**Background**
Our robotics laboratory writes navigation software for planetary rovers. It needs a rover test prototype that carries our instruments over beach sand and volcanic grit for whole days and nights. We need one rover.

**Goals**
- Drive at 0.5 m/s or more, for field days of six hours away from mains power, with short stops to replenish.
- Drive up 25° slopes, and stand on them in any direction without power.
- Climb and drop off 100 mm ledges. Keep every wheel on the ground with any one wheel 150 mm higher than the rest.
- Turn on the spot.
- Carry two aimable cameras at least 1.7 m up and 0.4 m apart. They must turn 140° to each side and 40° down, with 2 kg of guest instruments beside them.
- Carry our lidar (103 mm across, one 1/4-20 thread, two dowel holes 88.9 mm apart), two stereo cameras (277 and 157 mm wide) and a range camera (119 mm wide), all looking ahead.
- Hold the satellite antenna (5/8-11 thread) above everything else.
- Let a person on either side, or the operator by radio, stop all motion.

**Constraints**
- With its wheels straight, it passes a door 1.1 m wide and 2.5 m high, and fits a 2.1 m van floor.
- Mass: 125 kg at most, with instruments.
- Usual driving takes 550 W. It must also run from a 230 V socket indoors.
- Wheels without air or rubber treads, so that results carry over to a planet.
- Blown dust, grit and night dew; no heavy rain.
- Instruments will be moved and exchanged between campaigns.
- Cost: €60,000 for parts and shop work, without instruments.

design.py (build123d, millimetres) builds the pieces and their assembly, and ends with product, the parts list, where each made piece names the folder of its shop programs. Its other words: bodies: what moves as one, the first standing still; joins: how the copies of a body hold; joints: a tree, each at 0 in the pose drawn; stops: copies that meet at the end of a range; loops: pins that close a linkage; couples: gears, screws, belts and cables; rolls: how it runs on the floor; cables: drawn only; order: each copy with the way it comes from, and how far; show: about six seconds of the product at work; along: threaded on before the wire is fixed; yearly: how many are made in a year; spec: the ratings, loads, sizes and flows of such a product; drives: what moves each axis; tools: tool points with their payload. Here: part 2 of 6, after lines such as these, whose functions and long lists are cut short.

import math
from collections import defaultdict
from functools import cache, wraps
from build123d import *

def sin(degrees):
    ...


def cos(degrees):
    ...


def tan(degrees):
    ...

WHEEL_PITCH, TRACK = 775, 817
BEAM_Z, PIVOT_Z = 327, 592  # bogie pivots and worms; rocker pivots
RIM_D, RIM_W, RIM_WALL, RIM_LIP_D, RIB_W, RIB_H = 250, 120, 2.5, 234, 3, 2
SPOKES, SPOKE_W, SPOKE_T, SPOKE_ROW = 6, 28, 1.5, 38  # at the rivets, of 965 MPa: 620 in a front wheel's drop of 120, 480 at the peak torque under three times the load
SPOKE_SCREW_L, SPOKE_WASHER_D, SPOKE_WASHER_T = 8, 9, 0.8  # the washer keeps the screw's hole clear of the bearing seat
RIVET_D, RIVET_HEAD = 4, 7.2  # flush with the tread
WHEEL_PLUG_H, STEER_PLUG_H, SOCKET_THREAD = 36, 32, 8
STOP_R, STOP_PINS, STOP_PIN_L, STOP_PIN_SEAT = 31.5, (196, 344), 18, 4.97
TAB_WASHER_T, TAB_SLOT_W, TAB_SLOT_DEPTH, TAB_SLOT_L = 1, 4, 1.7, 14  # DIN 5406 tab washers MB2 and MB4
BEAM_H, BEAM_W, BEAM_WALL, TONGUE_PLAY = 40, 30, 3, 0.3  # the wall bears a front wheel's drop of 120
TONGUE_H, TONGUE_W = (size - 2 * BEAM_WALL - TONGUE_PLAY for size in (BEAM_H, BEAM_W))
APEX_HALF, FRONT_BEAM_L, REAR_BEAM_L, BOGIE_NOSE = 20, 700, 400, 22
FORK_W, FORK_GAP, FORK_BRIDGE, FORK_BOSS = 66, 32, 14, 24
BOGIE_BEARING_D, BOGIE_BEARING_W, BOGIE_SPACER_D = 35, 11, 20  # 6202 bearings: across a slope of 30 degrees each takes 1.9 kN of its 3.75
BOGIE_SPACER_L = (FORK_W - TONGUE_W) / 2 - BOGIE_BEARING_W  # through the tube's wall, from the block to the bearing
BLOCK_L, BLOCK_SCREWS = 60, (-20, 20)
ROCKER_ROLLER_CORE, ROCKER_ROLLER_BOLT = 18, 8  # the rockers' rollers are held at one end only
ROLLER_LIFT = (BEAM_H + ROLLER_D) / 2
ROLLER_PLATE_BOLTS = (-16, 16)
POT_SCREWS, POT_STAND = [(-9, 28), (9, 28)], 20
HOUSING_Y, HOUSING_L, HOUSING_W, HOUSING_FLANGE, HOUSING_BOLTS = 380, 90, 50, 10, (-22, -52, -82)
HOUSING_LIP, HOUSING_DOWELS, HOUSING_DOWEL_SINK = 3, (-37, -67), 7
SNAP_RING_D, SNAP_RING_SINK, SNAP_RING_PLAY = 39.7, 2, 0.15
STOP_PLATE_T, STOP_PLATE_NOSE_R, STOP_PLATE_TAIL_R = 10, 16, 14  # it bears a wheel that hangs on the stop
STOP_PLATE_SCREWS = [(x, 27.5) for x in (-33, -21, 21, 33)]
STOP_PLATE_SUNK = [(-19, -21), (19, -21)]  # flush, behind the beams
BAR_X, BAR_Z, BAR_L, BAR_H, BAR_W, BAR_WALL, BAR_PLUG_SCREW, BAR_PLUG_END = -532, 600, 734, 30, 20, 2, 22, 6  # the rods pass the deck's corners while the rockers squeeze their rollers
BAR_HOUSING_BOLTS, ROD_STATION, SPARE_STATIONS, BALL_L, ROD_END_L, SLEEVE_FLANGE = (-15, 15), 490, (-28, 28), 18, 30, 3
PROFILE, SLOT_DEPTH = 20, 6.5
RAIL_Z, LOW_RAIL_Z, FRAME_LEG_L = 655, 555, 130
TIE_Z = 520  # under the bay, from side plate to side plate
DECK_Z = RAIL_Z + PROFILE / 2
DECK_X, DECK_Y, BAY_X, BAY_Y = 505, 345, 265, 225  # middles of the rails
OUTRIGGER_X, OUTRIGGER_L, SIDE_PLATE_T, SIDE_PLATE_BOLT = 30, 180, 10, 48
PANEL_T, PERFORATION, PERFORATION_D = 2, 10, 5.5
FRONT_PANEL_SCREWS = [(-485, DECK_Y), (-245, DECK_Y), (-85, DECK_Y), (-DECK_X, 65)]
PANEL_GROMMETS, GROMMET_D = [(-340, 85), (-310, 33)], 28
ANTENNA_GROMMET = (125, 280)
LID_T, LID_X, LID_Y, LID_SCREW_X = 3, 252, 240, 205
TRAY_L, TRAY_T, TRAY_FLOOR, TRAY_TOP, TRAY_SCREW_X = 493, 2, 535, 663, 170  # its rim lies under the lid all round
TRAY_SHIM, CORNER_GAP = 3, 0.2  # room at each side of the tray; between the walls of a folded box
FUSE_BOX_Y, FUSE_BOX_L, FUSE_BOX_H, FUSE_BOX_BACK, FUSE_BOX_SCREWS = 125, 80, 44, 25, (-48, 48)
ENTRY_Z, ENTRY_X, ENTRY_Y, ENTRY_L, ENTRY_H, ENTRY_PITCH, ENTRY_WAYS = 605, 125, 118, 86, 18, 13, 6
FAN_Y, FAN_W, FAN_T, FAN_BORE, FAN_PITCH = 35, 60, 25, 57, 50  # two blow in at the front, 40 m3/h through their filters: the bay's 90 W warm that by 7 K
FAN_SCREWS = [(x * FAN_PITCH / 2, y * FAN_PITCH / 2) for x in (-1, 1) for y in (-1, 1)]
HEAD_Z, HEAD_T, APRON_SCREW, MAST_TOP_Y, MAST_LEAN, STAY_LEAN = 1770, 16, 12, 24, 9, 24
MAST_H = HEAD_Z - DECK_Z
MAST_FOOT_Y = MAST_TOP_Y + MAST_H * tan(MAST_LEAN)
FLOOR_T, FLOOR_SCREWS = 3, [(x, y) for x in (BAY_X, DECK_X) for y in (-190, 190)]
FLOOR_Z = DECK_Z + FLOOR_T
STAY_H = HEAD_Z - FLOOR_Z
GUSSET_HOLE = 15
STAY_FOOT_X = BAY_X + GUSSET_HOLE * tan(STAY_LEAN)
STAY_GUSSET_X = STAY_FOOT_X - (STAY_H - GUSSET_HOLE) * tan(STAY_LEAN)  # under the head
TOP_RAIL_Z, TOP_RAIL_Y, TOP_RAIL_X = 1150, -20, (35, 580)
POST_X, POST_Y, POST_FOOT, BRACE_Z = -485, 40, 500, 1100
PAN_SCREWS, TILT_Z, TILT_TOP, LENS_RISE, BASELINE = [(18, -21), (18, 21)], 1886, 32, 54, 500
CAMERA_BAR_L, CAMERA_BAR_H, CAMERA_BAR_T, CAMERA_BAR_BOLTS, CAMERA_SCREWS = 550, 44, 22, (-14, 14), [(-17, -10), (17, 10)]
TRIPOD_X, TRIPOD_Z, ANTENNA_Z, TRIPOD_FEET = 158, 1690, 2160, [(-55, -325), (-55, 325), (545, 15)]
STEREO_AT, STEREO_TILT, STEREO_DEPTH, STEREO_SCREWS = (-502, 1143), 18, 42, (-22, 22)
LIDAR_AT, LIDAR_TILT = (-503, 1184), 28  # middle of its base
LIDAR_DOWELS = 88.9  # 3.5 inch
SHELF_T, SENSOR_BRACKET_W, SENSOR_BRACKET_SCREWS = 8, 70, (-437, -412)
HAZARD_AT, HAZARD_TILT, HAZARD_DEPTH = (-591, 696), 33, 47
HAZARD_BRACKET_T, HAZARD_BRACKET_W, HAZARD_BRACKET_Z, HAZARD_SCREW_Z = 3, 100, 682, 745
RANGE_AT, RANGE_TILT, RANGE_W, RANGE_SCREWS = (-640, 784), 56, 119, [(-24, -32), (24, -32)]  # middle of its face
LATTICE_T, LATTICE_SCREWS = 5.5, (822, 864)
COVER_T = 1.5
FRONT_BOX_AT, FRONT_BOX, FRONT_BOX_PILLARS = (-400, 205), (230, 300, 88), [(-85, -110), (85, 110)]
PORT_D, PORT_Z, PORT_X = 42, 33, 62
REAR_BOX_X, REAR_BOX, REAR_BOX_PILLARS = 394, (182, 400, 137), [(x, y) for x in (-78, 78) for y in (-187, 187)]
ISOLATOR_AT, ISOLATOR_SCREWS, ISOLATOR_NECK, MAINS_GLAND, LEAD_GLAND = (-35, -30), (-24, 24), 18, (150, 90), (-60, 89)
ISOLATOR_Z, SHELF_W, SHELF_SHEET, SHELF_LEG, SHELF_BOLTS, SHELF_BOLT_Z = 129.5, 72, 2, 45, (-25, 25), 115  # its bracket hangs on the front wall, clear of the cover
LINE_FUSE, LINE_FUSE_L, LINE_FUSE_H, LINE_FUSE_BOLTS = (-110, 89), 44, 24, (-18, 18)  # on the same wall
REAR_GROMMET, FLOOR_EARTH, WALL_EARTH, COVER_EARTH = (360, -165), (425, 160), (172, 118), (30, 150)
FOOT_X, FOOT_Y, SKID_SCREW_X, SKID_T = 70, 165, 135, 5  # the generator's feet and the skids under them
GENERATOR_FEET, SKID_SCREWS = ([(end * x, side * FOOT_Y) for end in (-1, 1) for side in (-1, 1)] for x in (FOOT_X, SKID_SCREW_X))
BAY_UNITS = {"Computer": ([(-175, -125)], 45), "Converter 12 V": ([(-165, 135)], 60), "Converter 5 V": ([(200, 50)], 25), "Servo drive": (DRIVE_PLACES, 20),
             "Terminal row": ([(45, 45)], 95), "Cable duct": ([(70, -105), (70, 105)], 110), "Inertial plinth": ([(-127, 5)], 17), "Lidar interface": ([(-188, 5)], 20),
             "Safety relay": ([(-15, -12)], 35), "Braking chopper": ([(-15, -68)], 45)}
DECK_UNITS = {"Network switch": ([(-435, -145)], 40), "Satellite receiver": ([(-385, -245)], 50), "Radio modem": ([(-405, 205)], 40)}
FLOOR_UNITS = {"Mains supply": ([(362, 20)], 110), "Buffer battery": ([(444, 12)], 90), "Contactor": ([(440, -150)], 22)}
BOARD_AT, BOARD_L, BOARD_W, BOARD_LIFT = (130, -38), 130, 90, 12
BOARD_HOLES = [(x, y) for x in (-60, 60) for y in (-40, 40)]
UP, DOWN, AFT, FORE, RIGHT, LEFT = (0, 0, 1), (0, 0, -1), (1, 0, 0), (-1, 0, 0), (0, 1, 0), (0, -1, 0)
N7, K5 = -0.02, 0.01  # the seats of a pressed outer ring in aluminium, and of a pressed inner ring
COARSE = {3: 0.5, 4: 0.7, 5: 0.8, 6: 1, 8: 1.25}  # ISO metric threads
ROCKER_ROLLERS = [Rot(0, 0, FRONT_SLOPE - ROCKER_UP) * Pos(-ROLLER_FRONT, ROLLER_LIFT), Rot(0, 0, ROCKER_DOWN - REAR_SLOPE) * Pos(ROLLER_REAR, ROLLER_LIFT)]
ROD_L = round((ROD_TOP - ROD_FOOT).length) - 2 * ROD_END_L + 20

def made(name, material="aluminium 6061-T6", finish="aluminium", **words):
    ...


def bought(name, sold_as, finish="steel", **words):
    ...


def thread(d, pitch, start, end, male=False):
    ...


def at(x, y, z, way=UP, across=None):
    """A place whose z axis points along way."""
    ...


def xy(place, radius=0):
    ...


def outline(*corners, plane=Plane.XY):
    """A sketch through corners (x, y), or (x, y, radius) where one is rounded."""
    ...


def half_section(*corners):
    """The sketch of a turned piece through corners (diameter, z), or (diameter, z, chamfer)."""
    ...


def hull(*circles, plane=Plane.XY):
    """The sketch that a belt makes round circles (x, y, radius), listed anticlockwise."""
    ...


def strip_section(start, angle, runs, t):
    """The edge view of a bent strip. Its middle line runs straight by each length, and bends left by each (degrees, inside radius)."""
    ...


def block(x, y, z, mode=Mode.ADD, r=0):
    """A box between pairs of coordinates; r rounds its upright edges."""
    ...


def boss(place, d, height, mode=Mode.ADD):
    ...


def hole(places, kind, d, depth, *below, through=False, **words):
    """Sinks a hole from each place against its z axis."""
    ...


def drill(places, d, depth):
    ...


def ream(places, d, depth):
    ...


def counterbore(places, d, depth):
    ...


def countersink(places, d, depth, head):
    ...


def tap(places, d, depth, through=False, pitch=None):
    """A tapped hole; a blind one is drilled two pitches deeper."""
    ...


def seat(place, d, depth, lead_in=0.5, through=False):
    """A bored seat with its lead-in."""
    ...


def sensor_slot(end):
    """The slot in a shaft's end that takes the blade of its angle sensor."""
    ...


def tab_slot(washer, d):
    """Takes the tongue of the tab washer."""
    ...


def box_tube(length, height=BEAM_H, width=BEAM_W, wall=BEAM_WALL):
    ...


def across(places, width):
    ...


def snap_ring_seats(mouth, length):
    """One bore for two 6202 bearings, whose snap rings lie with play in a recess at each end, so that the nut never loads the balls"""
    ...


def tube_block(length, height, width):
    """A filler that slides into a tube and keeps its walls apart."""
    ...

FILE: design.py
@made("Roller block")
def make_roller_block():
    with BuildPart() as filler:
        tube_block(2 * BOGIE_NOSE + 4, TONGUE_H, TONGUE_W)
        drill(across([Pos(x, 0) for x in ROLLER_PLATE_BOLTS], TONGUE_W), 6.6, TONGUE_W)
    return filler.part


def pivot_washer(nut):
    return at(0, 0, nut, DOWN, FORE)


def pivot_shaft(d, head_d, head, nut, thread_end, *under_head):
    """A headed shaft whose fine thread takes a locknut and its tab washer, with a stub for the angle sensor."""
    revolve(half_section((0, head + 4), (head_d, head + 4, 1), (head_d, head), *under_head, (d, nut + 2), (d - 1.6, nut + 2), (d - 1.6, nut), (d, nut), (d, thread_end, 0.8), (10, thread_end), (10, thread_end - 4, 0.3), (0, thread_end - 4)), Axis.Z)
    tab_slot(pivot_washer(nut), d)
    sensor_slot(thread_end - 4)


APEX_OUT, GRIND_RELIEF = (TRACK + BEAM_W) / 2 - HOUSING_Y, 2


@made("Rocker shaft", "stainless steel 420", "stainless steel", threads=[thread(20, 1, (0, 0, HOUSING_LIP - HOUSING_L), (0, 0, -HOUSING_L - 8), male=True)])
def make_rocker_shaft():
    with BuildPart() as shaft:  # hardened and tempered to 33 HRC, then ground: of 780 MPa it takes 280 across a slope of 30 degrees, and 375 from a rock in a spot turn
        pivot_shaft(20, 28, APEX_OUT, HOUSING_LIP - HOUSING_L, -HOUSING_L - 8, (19.4, APEX_OUT), (19.4, APEX_OUT - GRIND_RELIEF), (20, APEX_OUT - GRIND_RELIEF))
    return shaft.part


@made("Bogie shaft", "stainless steel 303", "stainless steel", threads=[thread(15, 1, (0, 0, -FORK_W / 2), (0, 0, -FORK_W / 2 - 8), male=True)])
def make_bogie_shaft():
    with BuildPart() as shaft:
        pivot_shaft(15, 20, FORK_W / 2, -FORK_W / 2, -FORK_W / 2 - 8, (15, FORK_W / 2))
    return shaft.part


def spacer(bore, outside, length):
    with BuildPart() as ring:
        revolve(half_section((bore, 0, 0.3), (outside, 0), (outside, length), (bore, length, 0.3)), Axis.Z)
    return ring.part


@made("Apex spacer", "stainless steel 303", "stainless steel")
def make_apex_spacer():
    return spacer(20.2, 26, APEX_OUT - BEAM_W)


@made("Rocker spacer", "stainless steel 303", "stainless steel")
def make_rocker_spacer():
    return spacer(20.2, 26, HOUSING_L - HOUSING_LIP - 24)


@made("Bogie spacer", "stainless steel 303", "stainless steel")
def make_bogie_spacer():
    return spacer(15.2, BOGIE_SPACER_D, BOGIE_SPACER_L)


@made("Bar spacer", "stainless steel 303", "stainless steel")
def make_bar_spacer():
    return spacer(15.2, BOGIE_SPACER_D, FORK_W - BAR_W - BOGIE_SPACER_L - 2 * BOGIE_BEARING_W)


HOUSING_TOP = DECK_Z - 2 * PROFILE - PIVOT_Z
HOUSING_PINS = [at(OUTRIGGER_X, HOUSING_TOP, z, RIGHT) for z in HOUSING_DOWELS]  # they set track and toe


@made("Rocker housing")
def make_rocker_housing():
    side, under = HOUSING_W / 2, HOUSING_TOP - HOUSING_FLANGE
    with BuildPart() as housing:
        block((-side, side), (-28, HOUSING_TOP), (-HOUSING_L, 0))
        block((-OUTRIGGER_X - 10, OUTRIGGER_X + 10), (under, HOUSING_TOP), (-HOUSING_L, 0))
        hole([Pos()], "pocket", 38, HOUSING_L, through=True)
        seat(at(0, 0, 0), 42 + N7, HOUSING_L - HOUSING_LIP + 0.3)  # two sealed 6004 bearings between its lip and the stop plate: across a slope of 30 degrees each takes 2.9 kN of its 5
        drill([at(x, under, z, LEFT) for x in (-OUTRIGGER_X, OUTRIGGER_X) for z in HOUSING_BOLTS], 5.5, HOUSING_FLANGE)
        ream(HOUSING_PINS, STOP_PIN_SEAT, HOUSING_FLANGE)
        tap([Pos(x, y) for x, y in STOP_PLATE_SCREWS + STOP_PLATE_SUNK], 5, 11.5)
        tap([at(x, y, -HOUSING_L, DOWN) for x, y in POT_SCREWS], 4, 9)
    return housing.part


@made("Stop plate")
def make_stop_plate():
    front, rear = ROCKER_ROLLERS
    top = HOUSING_TOP - 0.5
    with BuildPart() as plate:
        with BuildSketch():
            add(hull(*[(x, y, 9) for x, y in STOP_PLATE_SUNK], xy(rear, STOP_PLATE_TAIL_R), (36, top - 4, 4), (front.position.X, top - STOP_PLATE_NOSE_R, STOP_PLATE_NOSE_R)))
            Circle(19, mode=Mode.SUBTRACT)
        extrude(amount=STOP_PLATE_T)
        drill([p * Pos(0, 0, STOP_PLATE_T) for p in ROCKER_ROLLERS], ROCKER_ROLLER_BOLT + 0.5, STOP_PLATE_T)
        drill([Pos(x, y, STOP_PLATE_T) for x, y in STOP_PLATE_SCREWS], 5.5, STOP_PLATE_T)
        for z, way in ((STOP_PLATE_T, UP), (0, DOWN)):  # on both faces, so that one piece serves both sides
            countersink([at(x, y, z, way) for x, y in STOP_PLATE_SUNK], 5.5, STOP_PLATE_T, 11.3)
    return plate.part


@made("Roller plate")
def make_roller_plate():
    with BuildPart() as plate:
        with BuildSketch():
            add(hull(*[(x, 0, 10) for x in ROLLER_PLATE_BOLTS], (0, ROLLER_LIFT, 10)))
            with Locations(*[(x, 0) for x in ROLLER_PLATE_BOLTS], (0, ROLLER_LIFT)):
                Circle(3.3, mode=Mode.SUBTRACT)
        extrude(amount=3)
    return plate.part


@made("Potentiometer bracket", "PA12", "dark grey plastic")
def make_potentiometer_bracket():
    with BuildPart() as bracket:
        block((-15, 15), (22, 33), (0, POT_STAND), r=3)
        extrude(hull((0, 0, 14), (12, 30, 3), (-12, 30, 3), plane=Plane.XY.offset(POT_STAND)), 3)
        drill([Pos(0, 0, POT_STAND + 3)], 10.4, 3)
        drill([Pos(x, y, POT_STAND + 3) for x, y in POT_SCREWS], 4.5, POT_STAND + 3)
    return bracket.part


@made("Differential bar", "aluminium 6063-T6")
def make_differential_bar():
    with BuildPart() as bar:
        box_tube(BAR_L, BAR_H, BAR_W, BAR_WALL)
        drill(across([Pos(BAR_L / 2, 0)], BAR_W), 15.5, BAR_W)
        drill([at(BAR_L / 2 + x, BAR_H / 2, 0, RIGHT) for x in BLOCK_SCREWS], 6.6, BAR_WALL)
        drill(across([Pos(x, 0) for x in (BAR_PLUG_SCREW, BAR_L - BAR_PLUG_SCREW)], BAR_W), 6.6, BAR_W)
    return bar.part


BAR_CORE_H, BAR_CORE_W = (size - 2 * BAR_WALL - TONGUE_PLAY for size in (BAR_H, BAR_W))


@made("Bar block")
def make_bar_block():
    with BuildPart() as filler:
        tube_block(BLOCK_L, BAR_CORE_H, BAR_CORE_W)
        drill(across([Pos()], BAR_CORE_W), 15.1, BAR_CORE_W)
        tap([at(x, BAR_CORE_H / 2, 0, RIGHT) for x in BLOCK_SCREWS], 6, 12)
    return filler.part


@made("Bar plug")
def make_bar_plug():
    with BuildPart() as plug:  # z runs outward from the bar's end
        block((-BAR_CORE_W / 2, BAR_CORE_W / 2), (-BAR_CORE_H / 2, BAR_CORE_H / 2), (-32, 0), r=1)
        block((-BAR_W / 2, BAR_W / 2), (-BAR_H / 2, BAR_H / 2), (0, 2), r=1)
        boss(Pos(0, 0, 2), 12, BAR_PLUG_END - 2)
        tap([Pos(0, 0, BAR_PLUG_END)], 6, 14)
        tap([at(BAR_CORE_W / 2, 0, -BAR_PLUG_SCREW, AFT)], 6, BAR_CORE_W, through=True)
    return plug.part


BAR_HOUSING_FRONT = FORK_W / 2 - BAR_W - BOGIE_SPACER_L
BAR_SHAFT_X = BAR_X + (FORK_W - BAR_W) / 2
BAR_HOUSING_BACK = BAR_SHAFT_X - POST_X + PROFILE / 2


@made("Bar housing")
def make_bar_housing():
    front = BAR_HOUSING_FRONT
    bolts = [Pos(x, y, front) for x in (-POST_Y, POST_Y) for y in BAR_HOUSING_BOLTS]
    with BuildPart() as housing:  # z runs forward
        block((-POST_Y - 10, POST_Y + 10), (-24, 24), (BAR_HOUSING_BACK, front), r=5)
        boss(Pos(0, 0, -FORK_W / 2), 47, FORK_W / 2 + BAR_HOUSING_BACK + 1)
        snap_ring_seats(Pos(0, 0, front), front + FORK_W / 2)
        drill(bolts, 5.5, front - BAR_HOUSING_BACK)
        counterbore(bolts, 9.5, front - BAR_HOUSING_BACK - 15)
    return housing.part


@made("Rod", "stainless steel 303", "stainless steel", threads=[thread(6, 1, (0, 0, side * ROD_L / 2), (0, 0, side * (ROD_L / 2 - 16)), male=True) for side in (-1, 1)])
def make_rod():
    end = ROD_L / 2
    half = [(8, end - 18, 0.5), (4.6, end - 18), (4.6, end - 16), (6, end - 16), (6, end, 0.7), (0, end)]
    with BuildPart() as rod:
        revolve(half_section(*half, *[(c[0], -c[1], *c[2:]) for c in reversed(half)]), Axis.Z)
    return rod.part


@made("Crush sleeve", "stainless steel 303", "stainless steel")
def make_crush_sleeve():
    with BuildPart() as sleeve:
        revolve(half_section((6.1, SLEEVE_FLANGE), (16, SLEEVE_FLANGE, 1), (16, 0), (9.9, 0), (9.9, 0.2 - BEAM_W, 0.5), (6.1, 0.2 - BEAM_W)), Axis.Z)
    return sleeve.part


# ---------------------------------------------------------------- frame and masts

PROFILE_CORE = 4.2  # the tap drill of M5
SLOT = [(3, 10), (3, 8.2), (5.8, 8.2), (5.8, 6.9), (2.4, 3.5), (-2.4, 3.5), (-5.8, 6.9), (-5.8, 8.2), (-3, 8.2), (-3, 10)]  # slot 6
DOUBLE_VOID = [(8.2, 2.9), (6.9, 2.9), (3.3, 6.5), (-3.3, 6.5), (-6.9, 2.9), (-8.2, 2.9), (-8.2, -2.9), (-6.9, -2.9), (-3.3, -6.5), (3.3, -6.5), (6.9, -2.9), (8.2, -2.9)]


def profile_corners(cells=1):
    """The outline of the 20 x 20 profile, or of the 20 x 40 one."""
    corners, apart = [], PROFILE / 2 * (cells - 1)
    for quarter, (shifts, end) in enumerate((([apart], apart), ([apart, -apart], -apart), ([-apart], -apart), ([-apart, apart], apart))):
        turn = Rot(0, 0, 90 * quarter)
        corners += [xy(Pos(0, shift) * turn * Pos(*c))[:2] for shift in shifts[:cells] for c in SLOT]
        corners += [xy(Pos(0, end) * turn * Pos(*c))[:2] for c in ((-9, 10), (-10, 9))]
    return [(round(x, 3), round(y, 3)) for x, y in corners]


def slotted(plane, start, end, cells=1):
    with BuildSketch(plane.offset(start)) as section:
        Polygon(*profile_corners(cells), align=None)
        with GridLocations(0, PROFILE, 1, cells):
            Circle(PROFILE_CORE / 2, mode=Mode.SUBTRACT)
        if cells == 2:
            Polygon(*DOUBLE_VOID, align=None, mode=Mode.SUBTRACT)
    extrude(section.sketch, end - start)


def on_face(centre, way):
    """The place on a profile's face that lies that way from a point of its middle line."""
    return at(*(Vector(centre) + Vector(way) * PROFILE / 2), way)


def butt_holes(places):
    """For screws that go through this profile into the tapped end of another; their heads bear on the core."""
    drill(places, 5.5, PROFILE)
    counterbore(places, 9, SLOT_DEPTH)


def end_taps(*places):
    hole(places, "tap", 5, 16, through=False, pitch=COARSE[5], cored=True)


def along_y(half):
    slotted(Plane.ZX, -half, half)
    end_taps(at(0, -half, 0, LEFT), at(0, half, 0, RIGHT))


def along_x(half):
    slotted(Plane.YZ, -half, half)
    end_taps(at(-half, 0, 0, FORE), at(half, 0, 0, AFT))


def mitre(height, lean):
    """Cuts a member that leans about y level at its foot and at that height."""
    split(bisect_by=Plane((0, 0, 0), z_dir=(sin(lean), 0, cos(lean))), keep=Keep.TOP)
    split(bisect_by=Plane((0, 0, height / cos(lean)), z_dir=(sin(lean), 0, cos(lean))), keep=Keep.BOTTOM)


def rail(name):
    return made(name, "aluminium 6063-T6")


RAIL_ROOT, CROSS_HALF, FRAME_LEG_Y = OUTRIGGER_X + PROFILE / 2, DECK_Y - PROFILE / 2, BAY_Y + PROFILE
OUTRIGGER_Y = BAY_Y + PROFILE / 2 + SIDE_PLATE_T
SPINE_HALF = (DECK_X - BAY_X - PROFILE) / 2
BRACE_HALF = (-BAY_X - POST_X - PROFILE) / 2
STAY_AT = Pos(STAY_FOOT_X, 0, FLOOR_Z) * Rot(0, -STAY_LEAN, 0)
STAY_RAIL_X = STAY_FOOT_X - (TOP_RAIL_Z - FLOOR_Z) * tan(STAY_LEAN)


def mast_foot_screws():
    """From under the front cross rail, along each leaning mast leg."""
    return [Pos(0, side * MAST_FOOT_Y, PROFILE / 2) * Rot(side * MAST_LEAN, 0, 0) * at(0, 0, -14, DOWN) for side in (-1, 1)]


@rail("Side rail")
def make_side_rail():
    with BuildPart() as member:
        slotted(Plane.YZ, 0, DECK_X + PROFILE / 2 - RAIL_ROOT)
        end_taps(at(0, 0, 0, FORE))
        butt_holes([on_face((x - RAIL_ROOT, 0, 0), LEFT) for x in (BAY_X, DECK_X)])
    return member.part


@rail("Front rail")
def make_front_rail():
    with BuildPart() as member:
        along_y(CROSS_HALF)
        butt_holes([on_face((0, 0, 0), FORE)])
        drill([on_face((0, y, 0), FORE) for y in (-POST_Y, POST_Y)], 5.5, PROFILE)
    return member.part


@rail("Rear rail")
def make_rear_rail():
    with BuildPart() as member:
        along_y(CROSS_HALF)
        butt_holes([on_face((0, TOP_RAIL_Y, 0), DOWN)])
    return member.part


def cross_rail(outside):
    along_y(CROSS_HALF)
    butt_holes([on_face((0, side * y, 0), way) for side in (-1, 1) for y, way in ((BAY_Y, outside), (FRAME_LEG_Y, UP))])


@rail("Mast rail")
def make_mast_rail():
    with BuildPart() as member:
        cross_rail(FORE)
        butt_holes([on_face((0, 0, 0), AFT)])
        drill([p * Pos(0, 0, 8) for p in mast_foot_screws()], 5.5, 24)
        counterbore([p * Pos(0, 0, 8) for p in mast_foot_screws()], 9, 8)
    return member.part


@rail("Stay rail")
def make_stay_rail():
    with BuildPart() as member:
        cross_rail(AFT)
    return member.part


@rail("Bay rail")
def make_bay_rail():
    with BuildPart() as member:
        along_x(BAY_X - PROFILE / 2)
    return member.part


@rail("Spine")
def make_spine():
    with BuildPart() as member:
        along_x(SPINE_HALF)
    return member.part


@rail("Low side rail")
def make_low_side_rail():
    with BuildPart() as member:
        slotted(Plane.YZ, -BAY_X - PROFILE / 2, BAY_X + PROFILE / 2)
        drill([on_face((x, 0, 0), LEFT) for x in (-BAY_X, BAY_X)], 5.5, PROFILE)
    return member.part


@rail("Low cross rail")
def make_low_cross_rail():
    with BuildPart() as member:
        along_y(BAY_Y - PROFILE / 2)
    return member.part


@rail("Tie rail")
def make_tie_rail():
    with BuildPart() as member:
        along_y(OUTRIGGER_Y - SIDE_PLATE_T)
    return member.part


@rail("Frame leg")
def make_frame_leg():
    with BuildPart() as member:
        slotted(Plane.XY, -FRAME_LEG_L, 0)
        end_taps(Pos())
        drill([on_face((0, 0, LOW_RAIL_Z - RAIL_Z + PROFILE / 2), LEFT)], 5.5, PROFILE)
    return member.part


@rail("Outrigger")
def make_outrigger():
    with BuildPart() as member:  # z runs outward, y up
        slotted(Plane.XY, 0, OUTRIGGER_L, cells=2)
        end_taps(*[at(0, y, 0, DOWN) for y in (-PROFILE / 2, PROFILE / 2)])
        drill([on_face((0, PROFILE / 2, DECK_Y - OUTRIGGER_Y), AFT)], 5.5, PROFILE)
        drill([at(0, -PROFILE, HOUSING_Y + z - OUTRIGGER_Y, LEFT) for z in HOUSING_DOWELS], 5.2, 17)  # for the rocker housing's dowels
    return member.part


@rail("Front post")
def make_front_post():
    length = BRACE_Z - PROFILE / 2 - POST_FOOT
    with BuildPart() as member:
        slotted(Plane.XY, 0, length)
        end_taps(Pos(0, 0, length))
    return member.part


@rail("Post beam")
def make_post_beam():
    with BuildPart() as member:
        slotted(Plane.ZX, -POST_Y - PROFILE / 2, POST_Y + PROFILE / 2)
        butt_holes([on_face((0, 0, 0), FORE), *[on_face((0, y, 0), UP) for y in (-POST_Y, POST_Y)]])
    return member.part


@rail("Brace")
def make_brace():
    with BuildPart() as member:
        slotted(Plane.YZ, -BRACE_HALF, BRACE_HALF)
        end_taps(at(-BRACE_HALF, 0, 0, FORE))
    return member.part


@rail("Mast upright")
def make_mast_upright():
    with BuildPart() as member:
        slotted(Plane.XY, 0, MAST_H)
    return member.part


@rail("Mast leg")
def make_mast_leg():
    with BuildPart() as member:
        slotted(Plane.XY, -PROFILE, MAST_H / cos(MAST_LEAN) + PROFILE)
        mitre(MAST_H, MAST_LEAN)
        hole([at(0, 0, -1, DOWN)], "tap", 5, 16, pitch=COARSE[5], cored=True)
    return member.part


@rail("Mast stay")
def make_mast_stay():
    with BuildPart() as member:
        slotted(Plane.XY, -PROFILE, STAY_H / cos(STAY_LEAN) + PROFILE)
        mitre(STAY_H, STAY_LEAN)
    return member.part


@rail("Rear post")
def make_rear_post():
    length = TOP_RAIL_Z - PROFILE / 2 - FLOOR_Z
    with BuildPart() as member:
        slotted(Plane.XY, 0, length)
        end_taps(at(0, 0, 0, DOWN), Pos(0, 0, length))
    return member.part


@rail("Top rail")
def make_top_rail():
    front, rear = TOP_RAIL_X
    with BuildPart() as member:
        slotted(Plane.YZ, 0, rear - front)
        drill([on_face((STAY_RAIL_X - front, 0, 0), LEFT)], 5.5, PROFILE)
        butt_holes([on_face((DECK_X - front, 0, 0), UP)])
    return member.part


SIDE_PLATE_BOLTS = [(x, z - RAIL_Z) for x in (-SIDE_PLATE_BOLT, SIDE_PLATE_BOLT) for z in (RAIL_Z, LOW_RAIL_Z)]
OUTRIGGER_SCREWS = [at(x, y, 0, DOWN) for x in (-OUTRIGGER_X, OUTRIGGER_X) for y in (0, -PROFILE)]


@made("Side plate")
def make_side_plate():
    side, top, foot, tie = SIDE_PLATE_BOLT + 10, PROFILE / 2, LOW_RAIL_Z - RAIL_Z - PROFILE / 2, TIE_Z - RAIL_Z
    with BuildPart() as plate:  # z runs outward, y up
        half = [(side, top, 5), (side, foot, 5), (top + 4, tie - top, 5)]
        extrude(outline(*half, *[(-x, y, r) for x, y, r in reversed(half)]), SIDE_PLATE_T)
        block((-34, 34), (foot + 22, -38), (0, SIDE_PLATE_T), Mode.SUBTRACT, r=10)
        drill([Pos(x, y, SIDE_PLATE_T) for x, y in (*SIDE_PLATE_BOLTS, (0, tie))], 5.5, SIDE_PLATE_T)
        countersink(OUTRIGGER_SCREWS, 5.5, SIDE_PLATE_T, 11.3)
    return plate.part


APRON_SCREWS = [at(-PROFILE, y * (MAST_TOP_Y + APRON_SCREW * tan(MAST_LEAN)), -APRON_SCREW, FORE) for y in (-1, 0, 1)]
GUSSET_SCREWS = (-PROFILE / 2 - GUSSET_HOLE, PROFILE / 2 + GUSSET_HOLE)  # on each side of a profile's end


@made("Mast head", finish="dark grey anodised aluminium")
def make_mast_head():
    with BuildPart() as head:
        block((-PROFILE, 64), (-40, 40), (0, HEAD_T), r=2)
        block((-PROFILE, -PROFILE / 2), (-40, 40), (-APRON_SCREW - 10, 0), r=2)
        drill(APRON_SCREWS, 5.5, PROFILE / 2)
        drill([Pos(x, y, HEAD_T) for x, y in PAN_SCREWS], 6.6, HEAD_T)
        tap([Pos(STAY_GUSSET_X + BAY_X, y, HEAD_T) for y in GUSSET_SCREWS], 5, HEAD_T, through=True)
    return head.part

def folded(corners, t):
    """Start, heading and runs of a strip whose middle line passes these corners; its inside radius is its thickness."""
    legs = [Vector(b) - Vector(a) for a, b in zip(corners, corners[1:])]
    headings = [math.degrees(math.atan2(leg.Y, leg.X)) for leg in legs]
    turns = [0, *[(b - a + 180) % 360 - 180 for a, b in zip(headings, headings[1:])], 0]
    runs = []
    for leg, before, after in zip(legs, turns, turns[1:]):
        runs += [leg.length - 1.5 * t * (tan(abs(before) / 2) + tan(abs(after) / 2)), (after, t)]
    return corners[0], headings[0], runs[:-1]


# ---------------------------------------------------------------- deck, bay and boxes

# The cut edges of the panels, the bay's lid, the rear floor and box, and the covers are broken 0.2 to 0.3 before they are coated
EDGE_X, EDGE_Y, PANEL_IN = DECK_X + PROFILE / 2, DECK_Y + PROFILE / 2, BAY_Y - PROFILE / 2
POST_NOTCH = (POST_X + PROFILE / 2 + 1, POST_Y + PROFILE / 2 + 1)
FRONT_PANEL_FIELDS = [((-EDGE_X, -RAIL_ROOT), (PANEL_IN, EDGE_Y)), ((-EDGE_X, -BAY_X - 11), (POST_NOTCH[1], EDGE_Y)), ((POST_NOTCH[0], -BAY_X - 11), (11, EDGE_Y))]
REAR_PANEL_FIELDS = [((RAIL_ROOT, EDGE_X), (PANEL_IN, EDGE_Y))]


def perforations(fields, grommets=()):
    """The middles of a panel's holes: a square grid that keeps clear of its edges and its grommets."""
    grid = [(x, y) for y in range(PERFORATION // 2, int(EDGE_Y), PERFORATION) for x in range(-int(EDGE_X), int(EDGE_X), PERFORATION)]
    return [(x, y) for x, y in grid if any(x0 + 5 < x < x1 - 5 and y0 + 5 < y < y1 - 5 for (x0, x1), (y0, y1) in fields) and all(math.dist((x, y), g) > GROMMET_D / 2 + 6 for g in grommets)]


def deck_panel(fields, grommets=()):
    with BuildSketch() as blank:
        for (x0, x1), (y0, y1) in fields:
            Polygon((x0, y0), (x1, y0), (x1, y1), (x0, y1), align=None)
    holes = [(p, PERFORATION_D) for p in perforations(fields, grommets)] + [(p, GROMMET_D) for p in grommets]
    with BuildPart() as panel:
        extrude(Face(blank.face().outer_wire(), [Wire.make_circle(d / 2, Plane((*p, 0))) for p, d in holes]), PANEL_T, dir=UP, clean=False)
    return panel.part


@made("Front panel", "aluminium 5052-H32")
def make_front_panel():
    return deck_panel(FRONT_PANEL_FIELDS, PANEL_GROMMETS)


@made("Rear panel", "aluminium 5052-H32")
def make_rear_panel():
    return deck_panel(REAR_PANEL_FIELDS, [ANTENNA_GROMMET])


LID_SCREWS = [(x, y) for x in (-LID_SCREW_X, LID_SCREW_X) for y in (-BAY_Y, BAY_Y)]


@made("Bay lid", "aluminium 5052-H32", "dark grey anodised aluminium")
def make_bay_lid():
    with BuildPart() as lid:
        block((-LID_X, LID_X), (-LID_Y, LID_Y), (0, LID_T), r=8)
        drill([Pos(x, y, LID_T) for x, y in LID_SCREWS], 5.5, LID_T)
        drill([Pos(x, y, LID_T) for x, y in SKID_SCREWS], 6.4, LID_T)  # M5 clinch nuts
    return lid.part


@made("Generator skid", finish="dark grey anodised aluminium")
def make_generator_skid():
    with BuildPart() as skid:  # lets the generator be screwed to the lid from above
        block((-SKID_SCREW_X - 10, SKID_SCREW_X + 10), (-20, 20), (0, SKID_T), r=8)
        drill([Pos(x, 0, SKID_T) for x in (-SKID_SCREW_X, SKID_SCREW_X)], 5.5, SKID_T)
        countersink([at(x, 0, 0, DOWN) for x in (-FOOT_X, FOOT_X)], 6.6, SKID_T, 13.6)
    return skid.part


def unit_screws(places, half, turn=0):
    return [Pos(x, y) * Rot(0, 0, turn) * Pos(side * half, 0) for x, y in places for side in (-1, 1)]


@made("Rear floor", "aluminium 5052-H32")
def make_rear_floor():
    front, side, (foot_x, foot_y), top = BAY_X - 12, PANEL_IN - 1, TRIPOD_FEET[2], Pos(0, 0, FLOOR_T)
    bolts = [*FLOOR_SCREWS, TRIPOD_FEET[2], *[(DECK_X, TOP_RAIL_Y + y) for y in (0, *GUSSET_SCREWS)], *[(BAY_X, y) for y in GUSSET_SCREWS], *[(REAR_BOX_X + x, y) for x, y in REAR_BOX_PILLARS]]
    with BuildPart() as floor:
        extrude(outline((front, -side, 3), (EDGE_X, -side, 3), (EDGE_X, foot_y - 45, 10), (foot_x + 16, foot_y - 16, 12), (foot_x + 16, foot_y + 16, 12), (EDGE_X, foot_y + 45, 10), (EDGE_X, side, 3), (front, side, 3)), FLOOR_T)
        drill([top * Pos(*p) for p in bolts], 5.5, FLOOR_T)
        drill([top * p for places, half in FLOOR_UNITS.values() for p in unit_screws(places, half, 90)], 4.5, FLOOR_T)
        drill([top * Pos(*REAR_GROMMET)], GROMMET_D, FLOOR_T)
        drill([top * Pos(*FLOOR_EARTH)], 4, FLOOR_T)  # M4 clinch stud
    return floor.part


def folded_box(length, width, base, rim, t):
    """A sheet whose outer face lies at base, with four walls folded toward rim. They meet corner to corner, and are TIG-welded shut there, reliefs too."""
    middle, heights = base + math.copysign(t / 2, rim - base), sorted((base + math.copysign(2 * t, rim - base), rim))
    for plane, span, other in ((Plane.XZ, length, width), (Plane.YZ, width, length)):
        wall = (span - t) / 2
        extrude(plane * strip_section(*folded([(-wall, rim), (-wall, middle), (wall, middle), (wall, rim)], t), t), other / 2 - 2 * t, both=True)
        with BuildSketch(plane) as walls:
            with Locations((0, sum(heights) / 2)), GridLocations(2 * wall, 0, 2, 1):
                Rectangle(t, heights[1] - heights[0])
        extrude(walls.sketch, other / 2 - t - CORNER_GAP, both=True)


TRAY_W = 2 * (BAY_Y - TRAY_SHIM) - PROFILE
ENTRIES = {(side, end): at(end * ENTRY_X, side * TRAY_W / 2, ENTRY_Z, (0, side, 0), AFT) for side in (-1, 1) for end in (-1, 1)}
END_ENTRIES = {(side, end): at(end * TRAY_L / 2, side * ENTRY_Y, ENTRY_Z, (end, 0, 0), RIGHT) for side, end in ((-1, -1), (1, -1), (-1, 1))}
TRAY_SCREWS = [at(x, side * TRAY_W / 2, z, (0, -side, 0), way) for side in (-1, 1) for x, z, way in ((-TRAY_SCREW_X, RAIL_Z, UP), (TRAY_SCREW_X, RAIL_Z, UP), (0, LOW_RAIL_Z, DOWN))]
FUSE_BOX_AT = at(TRAY_L / 2, FUSE_BOX_Y, ENTRY_Z, AFT, RIGHT)
AIR_INLETS, AIR_OUTLETS = ([at(end * TRAY_L / 2, side * FAN_Y, ENTRY_Z, (end, 0, 0), UP) for side in (-1, 1)] for end in (-1, 1))


@made("Bay tray", "aluminium 5052-H32")
def make_bay_tray():
    lowered = Pos(0, 0, -TRAY_FLOOR)
    with BuildPart() as tray:
        folded_box(TRAY_L, TRAY_W, 0, TRAY_TOP - TRAY_FLOOR, TRAY_T)
        with BuildSketch(*[Plane(lowered * p) for p in (*ENTRIES.values(), *END_ENTRIES.values())]):
            SlotOverall(ENTRY_L, ENTRY_H)
        extrude(amount=-TRAY_T, mode=Mode.SUBTRACT)
        with BuildSketch(Plane(lowered * FUSE_BOX_AT)):
            RectangleRounded(FUSE_BOX_L + 1, FUSE_BOX_H + 1, 3)
        extrude(amount=-TRAY_T, mode=Mode.SUBTRACT)
        drill([lowered * FUSE_BOX_AT * Pos(x, 0) for x in FUSE_BOX_SCREWS], 4.5, TRAY_T)
        drill([lowered * p for p in AIR_INLETS + AIR_OUTLETS], FAN_BORE, TRAY_T)
        drill([lowered * p * Pos(x, y) for p in AIR_INLETS + AIR_OUTLETS for x, y in FAN_SCREWS], 4.5, TRAY_T)  # 60 mm fan
        drill([lowered * p * Pos(0, 0, TRAY_T) for p in TRAY_SCREWS], 5.5, TRAY_T)
        drill([p * Pos(0, 0, TRAY_T) for places, half in BAY_UNITS.values() for p in unit_screws(places, half)], 4.5, TRAY_T)
        drill([Pos(*BOARD_AT) * Pos(x, y, TRAY_T) for x, y in BOARD_HOLES], 4.2, TRAY_T)
    return tray.part


PORTS = [at(x, -FRONT_BOX[1] / 2, PORT_Z, LEFT) for x in (-PORT_X, PORT_X)] + [at(end * FRONT_BOX[0] / 2, 0, PORT_Z + 8, (end, 0, 0)) for end in (-1, 1)]


@made("Front cover", "aluminium 5052-H32", "#8d939b paint")
def make_front_cover():
    length, width, height = FRONT_BOX
    with BuildPart() as cover:
        folded_box(length, width, height, 0, COVER_T)
        drill(PORTS, PORT_D, COVER_T)
        drill([Pos(x, y, height) for x, y in FRONT_BOX_PILLARS], 5.5, COVER_T)
    return cover.part


def front_box_at(side, z=0):
    return Pos(FRONT_BOX_AT[0], side * FRONT_BOX_AT[1], z) * Rot(0, 0, 90 + 90 * side)


def box_floor(side):
    """Shuts out the dust that comes up through the deck"""
    own, x, y = front_box_at(side, -COVER_T).inverse(), *[size / 2 - COVER_T - 0.5 for size in FRONT_BOX[:2]]
    screws = [p for spots, half in DECK_UNITS.values() for p in unit_screws(spots, half) if p.position.Y * side > 0]
    with BuildPart() as floor:
        block((-x, x), (-y, y), (0, COVER_T), r=3)
        drill([Pos(*p, COVER_T) for p in FRONT_BOX_PILLARS] + [own * p for p in screws], 5.5, COVER_T)
        drill([own * Pos(x, side * y) for x, y in (FRONT_PANEL_SCREWS[0], FRONT_PANEL_SCREWS[-1])], 10.5, COVER_T)
        drill([own * Pos(PANEL_GROMMETS[0][0], side * PANEL_GROMMETS[0][1])], GROMMET_D + 6, COVER_T)
    return floor.part


@made("Left box floor", "aluminium 5052-H32")
def make_left_box_floor():
    return box_floor(-1)


@made("Right box floor", "aluminium 5052-H32")
def make_right_box_floor():
    return box_floor(1)


def on_front_wall(y, z):
    return at(-REAR_BOX[0] / 2, y, z, FORE, RIGHT)


MAINS_GLAND_AT, WALL_EARTH_AT, LINE_FUSE_AT = (on_front_wall(*spot) for spot in (MAINS_GLAND, WALL_EARTH, LINE_FUSE))
LEAD_GLAND_AT, COVER_EARTH_AT = at(LEAD_GLAND[0], -REAR_BOX[1] / 2, LEAD_GLAND[1], LEFT), at(*COVER_EARTH, REAR_BOX[2], DOWN, LEFT)
SHELF_HOLES, LINE_FUSE_HOLES = [on_front_wall(ISOLATOR_AT[1] + y, SHELF_BOLT_Z) for y in SHELF_BOLTS], [LINE_FUSE_AT * Pos(0, y) for y in LINE_FUSE_BOLTS]
SHELF_AT = Pos(*ISOLATOR_AT, ISOLATOR_Z) * Rot(90, 0, 0)


@made("Rear box", "aluminium 5052-H32", "white paint")
def make_rear_box():
    length, width, height = REAR_BOX
    floor = Pos(-REAR_BOX_X, 0, COVER_T)
    with BuildPart() as tub:  # it stays on the deck with all that is wired; its floor is left bare, to pass on the supply's heat
        folded_box(length, width, 0, height - COVER_T, COVER_T)
        with BuildSketch(*[Plane(at(45, side * width / 2, 55, (0, side, 0), (cos(50), 0, -sin(50)))) for side in (-1, 1)]):
            for y, slot in zip(range(-24, 25, 12), (26, 50, 74, 50, 26)):
                with Locations((0, y)):
                    SlotOverall(slot, 4)
        extrude(amount=-COVER_T, mode=Mode.SUBTRACT)
        drill([MAINS_GLAND_AT], 16.5, COVER_T)  # M16 gland
        drill([LEAD_GLAND_AT], 12.5, COVER_T)  # M12 gland
        drill([WALL_EARTH_AT], 4, COVER_T)  # M4 clinch stud
        drill(SHELF_HOLES + LINE_FUSE_HOLES, 4.5, COVER_T)
        drill([Pos(x, y, COVER_T) for x, y in REAR_BOX_PILLARS], 5.5, COVER_T)
        drill([floor * p for places, half in FLOOR_UNITS.values() for p in unit_screws(places, half, 90)], 5, COVER_T)
        drill([floor * Pos(*REAR_GROMMET), floor * Pos(*FLOOR_EARTH) * Pos(6, 0)], GROMMET_D + 10, COVER_T)
    return tub.part


@made("Rear cover", "aluminium 5052-H32", "white paint")
def make_rear_cover():
    x, y = REAR_BOX[0] / 2, REAR_BOX[1] / 2
    with BuildPart() as cover:  # with the key out it is lifted 15, under the tripod's leg, and taken off sideways
        block((-x, x), (-y, y), (0, COVER_T), r=2)
        drill([Pos(*p, COVER_T) for p in REAR_BOX_PILLARS], 6, COVER_T)
        drill([Pos(*ISOLATOR_AT, COVER_T)], GROMMET_D, COVER_T)
        drill([Pos(*COVER_EARTH, COVER_T)], 4, COVER_T)  # M4 clinch stud
    return cover.part


def shelf_strip():
    wall, top = COVER_T + (SHELF_SHEET - REAR_BOX[0]) / 2 - ISOLATOR_AT[0], SHELF_SHEET / 2
    return folded([(wall, -SHELF_LEG), (wall, top), (20, top)], SHELF_SHEET)


@made("Isolator bracket", "aluminium 5052-H32")
def make_isolator_bracket():
    top = at(0, SHELF_SHEET, 0, RIGHT, UP)
    with BuildPart() as bracket:
        extrude(strip_section(*shelf_strip(), SHELF_SHEET), SHELF_W / 2, both=True)
        drill([top], 23, SHELF_SHEET)
        drill([top * Pos(x, 0) for x in ISOLATOR_SCREWS], 5.5, SHELF_SHEET)
        drill([SHELF_AT.inverse() * p * Pos(0, 0, -COVER_T) for p in SHELF_HOLES], 4.5, SHELF_SHEET)
    return bracket.part


# ---------------------------------------------------------------- sensor brackets, in the side view about the front posts

def aimed(centre, tilt):
    """A camera's place: z looks forward and down, y is its top."""
    return at(centre[0], 0, centre[1], (-cos(tilt), 0, -sin(tilt)), LEFT)


def side_view(z):
    return Pos(POST_X, 0, z) * Rot(90, 0, 0)


STEREO_PLACE, HAZARD_PLACE, RANGE_PLACE = aimed(STEREO_AT, STEREO_TILT), aimed(HAZARD_AT, HAZARD_TILT), aimed(RANGE_AT, RANGE_TILT)
LIDAR_PLACE = Pos(LIDAR_AT[0], 0, LIDAR_AT[1]) * Rot(0, -LIDAR_TILT, 0)
SENSOR_BRACKET_AT, HAZARD_BRACKET_AT, LATTICE_AT = side_view(BRACE_Z + PROFILE / 2), side_view(HAZARD_BRACKET_Z), side_view(LATTICE_SCREWS[0])


def back_screws(camera, depth, grip):
    return [camera * at(x, 0, -depth / 2 - grip, DOWN) for x in STEREO_SCREWS]


@made("Sensor bracket", "PA12", "light grey plastic")
def make_sensor_bracket():
    lidar, camera = SENSOR_BRACKET_AT.inverse() * LIDAR_PLACE, SENSOR_BRACKET_AT.inverse() * STEREO_PLACE
    wall = [xy(camera * Pos(0, y, -STEREO_DEPTH / 2)) for y in (-36, 32.8)]
    with BuildPart() as bracket:
        extrude(outline((-10, 0), (85, 0), (85, 6), (40, 6, 2), xy(lidar * Pos(50, 0, -SHELF_T)), xy(lidar * Pos(50, 0, 0)), xy(lidar * Pos(-50, 0, 0)), xy(lidar * Pos(-50, 0, -SHELF_T)),
                        wall[1], wall[0], (-10, wall[0][1])), SENSOR_BRACKET_W / 2, both=True)
        for side in (-1, 1):
            boss(lidar * Pos(side * LIDAR_DOWELS / 2, 0), 3.6, 4)
        drill([lidar], 6.8, SHELF_T)
        counterbore([lidar * at(0, 0, -100, DOWN)], 11, 100 - SHELF_T)
        drill(back_screws(camera, STEREO_DEPTH, 10), 3.4, 10)
        counterbore(back_screws(camera, STEREO_DEPTH, 45), 7, 35)
        drill([at(x - POST_X, 6, 0, RIGHT) for x in SENSOR_BRACKET_SCREWS], 5.5, 6)
    return bracket.part


def hazard_strip():
    camera, foot = HAZARD_BRACKET_AT.inverse() * HAZARD_PLACE, -(PROFILE + HAZARD_BRACKET_T) / 2
    x, y, _ = xy(camera * Pos(0, 15, -(HAZARD_DEPTH + HAZARD_BRACKET_T) / 2))
    return folded([(foot, HAZARD_SCREW_Z + 12 - HAZARD_BRACKET_Z), (foot, 0), (x + y * tan(HAZARD_TILT), 0), (x, y)], HAZARD_BRACKET_T)


HAZARD_FEET = [at(POST_X - PROFILE / 2, y, HAZARD_SCREW_Z, FORE) for y in (-POST_Y, POST_Y)]


@made("Hazard camera bracket", "aluminium 5052-H32", "black anodised aluminium")
def make_hazard_camera_bracket():
    own = HAZARD_BRACKET_AT.inverse()
    with BuildPart() as bracket:
        extrude(strip_section(*hazard_strip(), HAZARD_BRACKET_T), HAZARD_BRACKET_W / 2, both=True)
        drill([own * p * Pos(0, 0, HAZARD_BRACKET_T) for p in HAZARD_FEET], 5.5, HAZARD_BRACKET_T)
        drill(back_screws(own * HAZARD_PLACE, HAZARD_DEPTH, HAZARD_BRACKET_T), 3.4, HAZARD_BRACKET_T)
    return bracket.part


def lattice():
    inner, outer = RANGE_W / 2, RANGE_W / 2 + LATTICE_T
    windows = [[(-141, 3), (-122, -10), (-115, 25)], [(-106, -17), (-80, -6), (-102, 31)], [(-92, 38), (-67, -6), (-62, 45)], [(-52, 41), (-56, -6), (-23, -3)], [(-43, 46), (-18, 10), (-18, 46)]]
    with BuildPart() as bracket:
        with BuildSketch(Plane.XY.offset(inner)):
            with BuildLine():
                Polyline((-180, -2), (-112, -47), (-72, -20), (12, -12), (12, 55), (-45, 58))
                ThreePointArc((-45, 58), (-118, 41), (-180, -2))
            make_face()
            for window in windows:
                add(outline(*[(x, y, 1.5) for x, y in window]), mode=Mode.SUBTRACT)
        extrude(amount=LATTICE_T)
        block((-10, 10), (-10, 52), (POST_Y + PROFILE / 2, inner))
        drill([Pos(0, z - LATTICE_SCREWS[0], outer) for z in LATTICE_SCREWS], 5.5, outer - POST_Y)
        drill([LATTICE_AT.inverse() * RANGE_PLACE * at(outer, y, z, AFT) for y, z in RANGE_SCREWS], 4.5, LATTICE_T)
    return bracket.part


@made("Left lattice", "PA12", "white plastic")
def make_left_lattice():
    return lattice()


@made("Right lattice", "PA12", "white plastic")
def make_right_lattice():
    with BuildPart() as bracket:
        add(lattice())
        mirror(about=Plane.XY, mode=Mode.REPLACE)
    return bracket.part


CAMERA_BAR_BACK = 17  # from its face to its two screws
LENS_KEY_HOLES = (-12, 12)  # over each lens, for the key of its locking screws
GUEST_HOLES = (-100, -75, -50, 50, 75, 100)  # in both edges, for guest instruments


@made("Camera bar")
def make_camera_bar():
    end, top, pocket, lens = CAMERA_BAR_L / 2, CAMERA_BAR_H / 2, 12, BASELINE / 2
    with BuildPart() as bar:  # z looks forward
        block((-end, end), (-top, top), (-CAMERA_BAR_T, 0), r=3)
        with BuildSketch():
            with GridLocations(112, 0, 2, 1):
                RectangleRounded(106, CAMERA_BAR_H - 8, 6)
            with GridLocations(BASELINE, 0, 2, 1):
                RectangleRounded(44, CAMERA_BAR_H - 8, 6)
        extrude(amount=-pocket, mode=Mode.SUBTRACT)
        with BuildSketch():  # windows, which leave the head 2 kg for guests
            with GridLocations(336, 0, 2, 1):
                RectangleRounded(106, CAMERA_BAR_H - 8, 6)
        extrude(amount=-CAMERA_BAR_T, mode=Mode.SUBTRACT)
        hole([Pos(x, 0, -pocket) for x in (-lens, lens)], "pocket", 31, CAMERA_BAR_T - pocket, through=True)
        drill([Pos(side * lens + x, y, -pocket) for side in (-1, 1) for x, y in CAMERA_SCREWS], 3.4, CAMERA_BAR_T - pocket)
        drill([at(x, top, -CAMERA_BAR_BACK, RIGHT) for x in CAMERA_BAR_BOLTS], 4.5, CAMERA_BAR_H)
        drill([at(side * lens + x, top, -pocket / 2, RIGHT) for side in (-1, 1) for x in LENS_KEY_HOLES], 4.5, 4)
        tap([at(x, side * top, -pocket / 2, (0, side, 0)) for side in (-1, 1) for x in GUEST_HOLES], 4, 4, through=True)
    return bar.part


PLINTH_H = 26


@made("Inertial plinth")
def make_inertial_plinth():
    with BuildPart() as plinth:
        block((-25, 25), (-22, 22), (0, PLINTH_H), r=3)
        tap([p * Pos(0, 0, PLINTH_H) for p in unit_screws([(0, 0)], BAY_UNITS["Inertial plinth"][1])], 4, PLINTH_H, through=True)
    return plinth.part


@made("Chassis board", "FR4", "green plastic")
def make_chassis_board():
    with BuildPart() as board:  # angle sensors, CAN bus, watchdog and contactor
        block((-BOARD_L / 2, BOARD_L / 2), (-BOARD_W / 2, BOARD_W / 2), (0, 1.6))
        drill([Pos(x, y, 1.6) for x, y in BOARD_HOLES], 3.2, 1.6)
    return board.part


# ---------------------------------------------------------------- standard parts

HEADS = {"ISO4762": {3: (5.5, 3), 4: (7, 4), 5: (8.5, 5), 6: (10, 6)}, "ISO7380": {3: (5.7, 1.65), 4: (7.6, 2.2), 5: (9.5, 2.75), 6: (10.5, 3.3), 8: (14, 4.4)}, "ISO10642": {3: (6.72, 1.86), 5: (11.2, 3.1), 6: (13.44, 3.72)}}
SCREW_NAMES = {"ISO4762": "Cap screw", "ISO7380": "Button screw", "ISO10642": "Countersunk screw", "ISO4026": "Set screw"}
CAP, BUTTON, SUNK, SET = SCREW_NAMES


def hexagon(flats, z, height, mode=Mode.ADD):
    with BuildSketch(Plane.XY.offset(z)) as section:
        RegularPolygon(flats / 2, 6, major_radius=False)
    extrude(section.sketch, height, mode=mode)


def revolved(*corners):
    with BuildPart() as piece:
        revolve(half_section(*corners), Axis.Z)
    return piece.part


@cache
def screw(standard, d, length):
    lock = ", thread lock" * (standard == BUTTON and length <= 12)

    @bought(f"{SCREW_NAMES[standard]} M{d}x{length}{lock}", f"{standard} M{d}x{length}", "stainless steel")
    def make_screw():
        across, high = HEADS[standard][d] if standard in HEADS else (d, 0)
        head = {CAP: [(d, 0), (across, 0), (across, high, d / 10), (0, high)], BUTTON: [(d, 0), (across, 0), (across, high / 6), (across * 0.8, high * 0.65), (across * 0.45, high), (0, high)],
                SUNK: [(d, -high), (across, 0), (0, 0)], SET: [(d, 0), (0, 0)]}[standard]
        with BuildPart() as fastener:
            revolve(half_section((0, -length), (d, -length, d / 10), *head), Axis.Z)
            hexagon(d * (0.8 if standard == CAP else 0.5), head[-1][1], -d * 0.4, Mode.SUBTRACT)
        return fastener.part
    return make_screw


@cache
def nut(name, sold_as, d, flats, high, collar=0):
    @bought(name, sold_as, "stainless steel")
    def make_nut():
        with BuildPart() as fastener:
            hexagon(flats, 0, high)
            if collar:
                boss(Pos(0, 0, high), flats * 0.93, collar)
            boss(Pos(), d, high + collar, Mode.SUBTRACT)
        return fastener.part
    return make_nut


@cache
def locknut(size, d, outside, high):
    """A slotted shaft nut and the tab washer that locks it."""
    face = d + 6

    @bought(f"Tab washer MB{size}", f"tab washer DIN 5406 MB{size}", material="steel DC01")
    def make_tab_washer():
        rim, rise, tab = outside + 3, 1.5 * (outside + 3 - face) / (outside - face), TAB_SLOT_W / 2 - 0.1
        with BuildPart() as washer:  # its tongue lies in the shaft, and one tab is bent into the nut
            revolve(half_section((d + 0.1, 0), (face, 0), (rim, rise), (rim, rise + TAB_WASHER_T), (face, TAB_WASHER_T), (d + 0.1, TAB_WASHER_T)), Axis.Z)
            with PolarLocations(face / 2 + 3.3, 11, 180 / 11):
                Box(6, 3.5, 4 * high, mode=Mode.SUBTRACT)
            block((outside / 2 - 0.9, rim), (-4, 4), (0, high), Mode.SUBTRACT)
            block((outside / 2 - 1.9, outside / 2 - 0.9), (-tab, tab), (1.2, high))
            block((d / 2 - 1.5, d / 2 + 1), (-tab, tab), (0, TAB_WASHER_T))
        return washer.part

    @bought(f"Locknut KM{size}", f"shaft nut DIN 981 KM{size} M{d}x1", threads=[thread(d, 1, (0, 0, 0), (0, 0, high))])
    def make_locknut():
        with BuildPart() as fastener:
            revolve(half_section((d, 0), (face, 0), (outside, 1.5), (outside, high), (d, high)), Axis.Z)
            with PolarLocations(outside / 2, 4):
                Box(4, 4, 2 * high, mode=Mode.SUBTRACT)
        return fastener.part
    return make_tab_washer, make_locknut


@cache
def bearing(number, bore, outside, wide, sold_as=None, snap_ring=0):
    """Its inner and its outer ring."""
    collar = [(outside, wide - SNAP_RING_SINK), (snap_ring, wide - SNAP_RING_SINK), (snap_ring, wide - 0.9), (outside, wide - 0.9)] * bool(snap_ring)
    race, sold_as = bore + 0.32 * (outside - bore), sold_as or f"BEARING {number}"
    shield = outside - 0.32 * (outside - bore)

    @bought(f"Bearing {number} inner ring", sold_as)
    def make_inner_ring():
        return revolved((bore, 0, 0.3), (race, 0), (race, wide), (bore, wide, 0.3))

    @bought(f"Bearing {number} outer ring", sold_as)
    def make_outer_ring():
        return revolved((race + 0.04, 0.3), (shield, 0.3), (shield, 0), (outside, 0, 0.3), *collar, (outside, wide, 0.3), (shield, wide), (shield, wide - 0.3), (race + 0.04, wide - 0.3))
    return make_inner_ring, make_outer_ring


@cache
def lip_seal(bore, outside, wide):
    @bought(f"Lip seal {bore}", f"radial shaft seal {bore}x{outside}x{wide} NBR", "black rubber", material="rubber NBR")
    def make_lip_seal():
        return revolved((bore, 0), (outside, 0), (outside, wide, 0.5), (outside - 3, wide), (outside - 3, 2), (bore + 3, 2), (bore + 3, wide - 2), (bore, wide - 2))
    return make_lip_seal


@cache
def key(wide, high, length):
    @bought(f"Key {wide}x{high}x{length}", f"parallel key DIN 6885 A {wide}x{high}x{length}")
    def make_key():
        with BuildPart() as piece:
            with BuildSketch(Plane.YZ):
                SlotOverall(length, wide, rotation=90)
            extrude(amount=high)
        return piece.part
    return make_key


@cache
def gland(d, flats, high, way):
    @bought(f"Gland M{d}", f"GLAND M{d}", "light grey plastic")
    def make_gland():
        with BuildPart() as piece:
            revolve(half_section((0, -8), (d, -8), (d, 5.5), (flats * 1.1, 5.5), (flats * 1.1, high, 2.5), (0, high)), Axis.Z)
            hexagon(flats, 0, 3.5)
            boss(Pos(0, 0, -8), way, high + 8, Mode.SUBTRACT)
        return piece.part
    return make_gland


@cache
def gland_nut(d, flats):
    @bought(f"Gland nut M{d}", f"gland locknut M{d}x1.5", "light grey plastic", material="PA6")
    def make_gland_nut():
        with BuildPart() as piece:
            hexagon(flats, 0, 5)
            tap([Pos(0, 0, 5)], d, 5, through=True, pitch=1.5)
        return piece.part
    return make_gland_nut


@cache
def connector(name, rating, back, d, flats, high, grams, plugged=False):
    """A keyed panel socket that is screwed into a wall while nothing hangs on it, and the cable plug whose nut screws onto it."""
    @bought(f"{name} socket", f"keyed panel socket M{d} with sealing ring, IP67, {rating}, {back}", "zinc steel", grams=grams,
            threads=[thread(d, 1.5, (0, 0, 0), (0, 0, -SOCKET_THREAD), male=True), thread(d, 1, (0, 0, 3.5), (0, 0, 12), male=True)])
    def make_socket():
        with BuildPart() as socket:
            boss(Pos(0, 0, -SOCKET_THREAD), d, 12 + SOCKET_THREAD)
            hexagon(flats, 0, 3.5)
            if plugged:
                boss(Pos(0, 0, -SOCKET_THREAD), STEM_D, STEM_GRIP, Mode.SUBTRACT)
        return socket.part

    @bought(f"{name} plug", f"keyed cable plug M{d} with strain relief, IP67, {rating}", "light grey plastic", grams=grams)
    def make_plug():
        with BuildPart() as piece:
            revolve(half_section((0, 4), (d + 3, 4, 0.5), (d + 3, 16, 0.5), (d + 1, 16), (d + 1, high, 2.5), (0, high)), Axis.Z)
            hexagon(flats - 1, high - 11, 7)
            tap([at(0, 0, 4, DOWN)], d, 9.5, pitch=1)
        return piece.part
    return make_socket, make_plug


@cache
def pillar(length):
    @bought(f"Pillar {length:.0f}", f"hexagon spacer M5 x {length}, tapped both ends", "aluminium", material="aluminium 6061-T6")
    def make_pillar():
        with BuildPart() as piece:
            hexagon(10, 0, length)
            tap([at(0, 0, 0, DOWN), Pos(0, 0, length)], 5, 12)
        return piece.part
    return make_pillar


@bought("Spoke screw, thread lock", f"button screw M4 x {SPOKE_SCREW_L} with captive washer {SPOKE_WASHER_D} x {SPOKE_WASHER_T}, stainless", "stainless steel", material="stainless steel 304",
        threads=[thread(4, COARSE[4], (0, 0, 0), (0, 0, SPOKE_WASHER_T - SPOKE_SCREW_L), male=True)])
def make_spoke_screw():
    with BuildPart() as fastener:
        add(Pos(0, 0, SPOKE_WASHER_T) * screw(BUTTON, 4, SPOKE_SCREW_L)())
        boss(Pos(), SPOKE_WASHER_D, SPOKE_WASHER_T)
    return fastener.part


RIVET_GRIP = RIM_WALL + SPOKE_T + 0.05


@bought("Rivet", f"countersunk blind rivet {RIVET_D} x 8, stainless, 90 degree head", "stainless steel", material="stainless steel 304", set=True)
def make_rivet():
    sunk, tail = -0.1, RIVET_D + 1.6
    return revolved((0, sunk), (RIVET_HEAD, sunk), (RIVET_D, sunk - (RIVET_HEAD - RIVET_D) / 2), (RIVET_D, -RIVET_GRIP), (tail, -RIVET_GRIP), (tail, -RIVET_GRIP - 3, 0.8), (0, -RIVET_GRIP - 3))


@bought("Dowel", f"hardened dowel ISO 8734 5 m6 x {STOP_PIN_L}", material="bearing steel 100Cr6")
def make_dowel():
    return revolved((0, 0), (5, 0, 0.5), (5, STOP_PIN_L, 0.5), (0, STOP_PIN_L))


@bought("Clinch nut", "CLINCH M5", "zinc steel")
def make_clinch_nut():
    return revolved((5, -0.9), (6.4, -0.9), (6.4, 0), (8.7, 0), (8.7, 2), (5, 2))


@bought("Earth stud", "STUD M4x12", "zinc steel")
def make_earth_stud():
    return revolved((0, 0), (4, 0), (4, 12, 0.45), (0, 12))
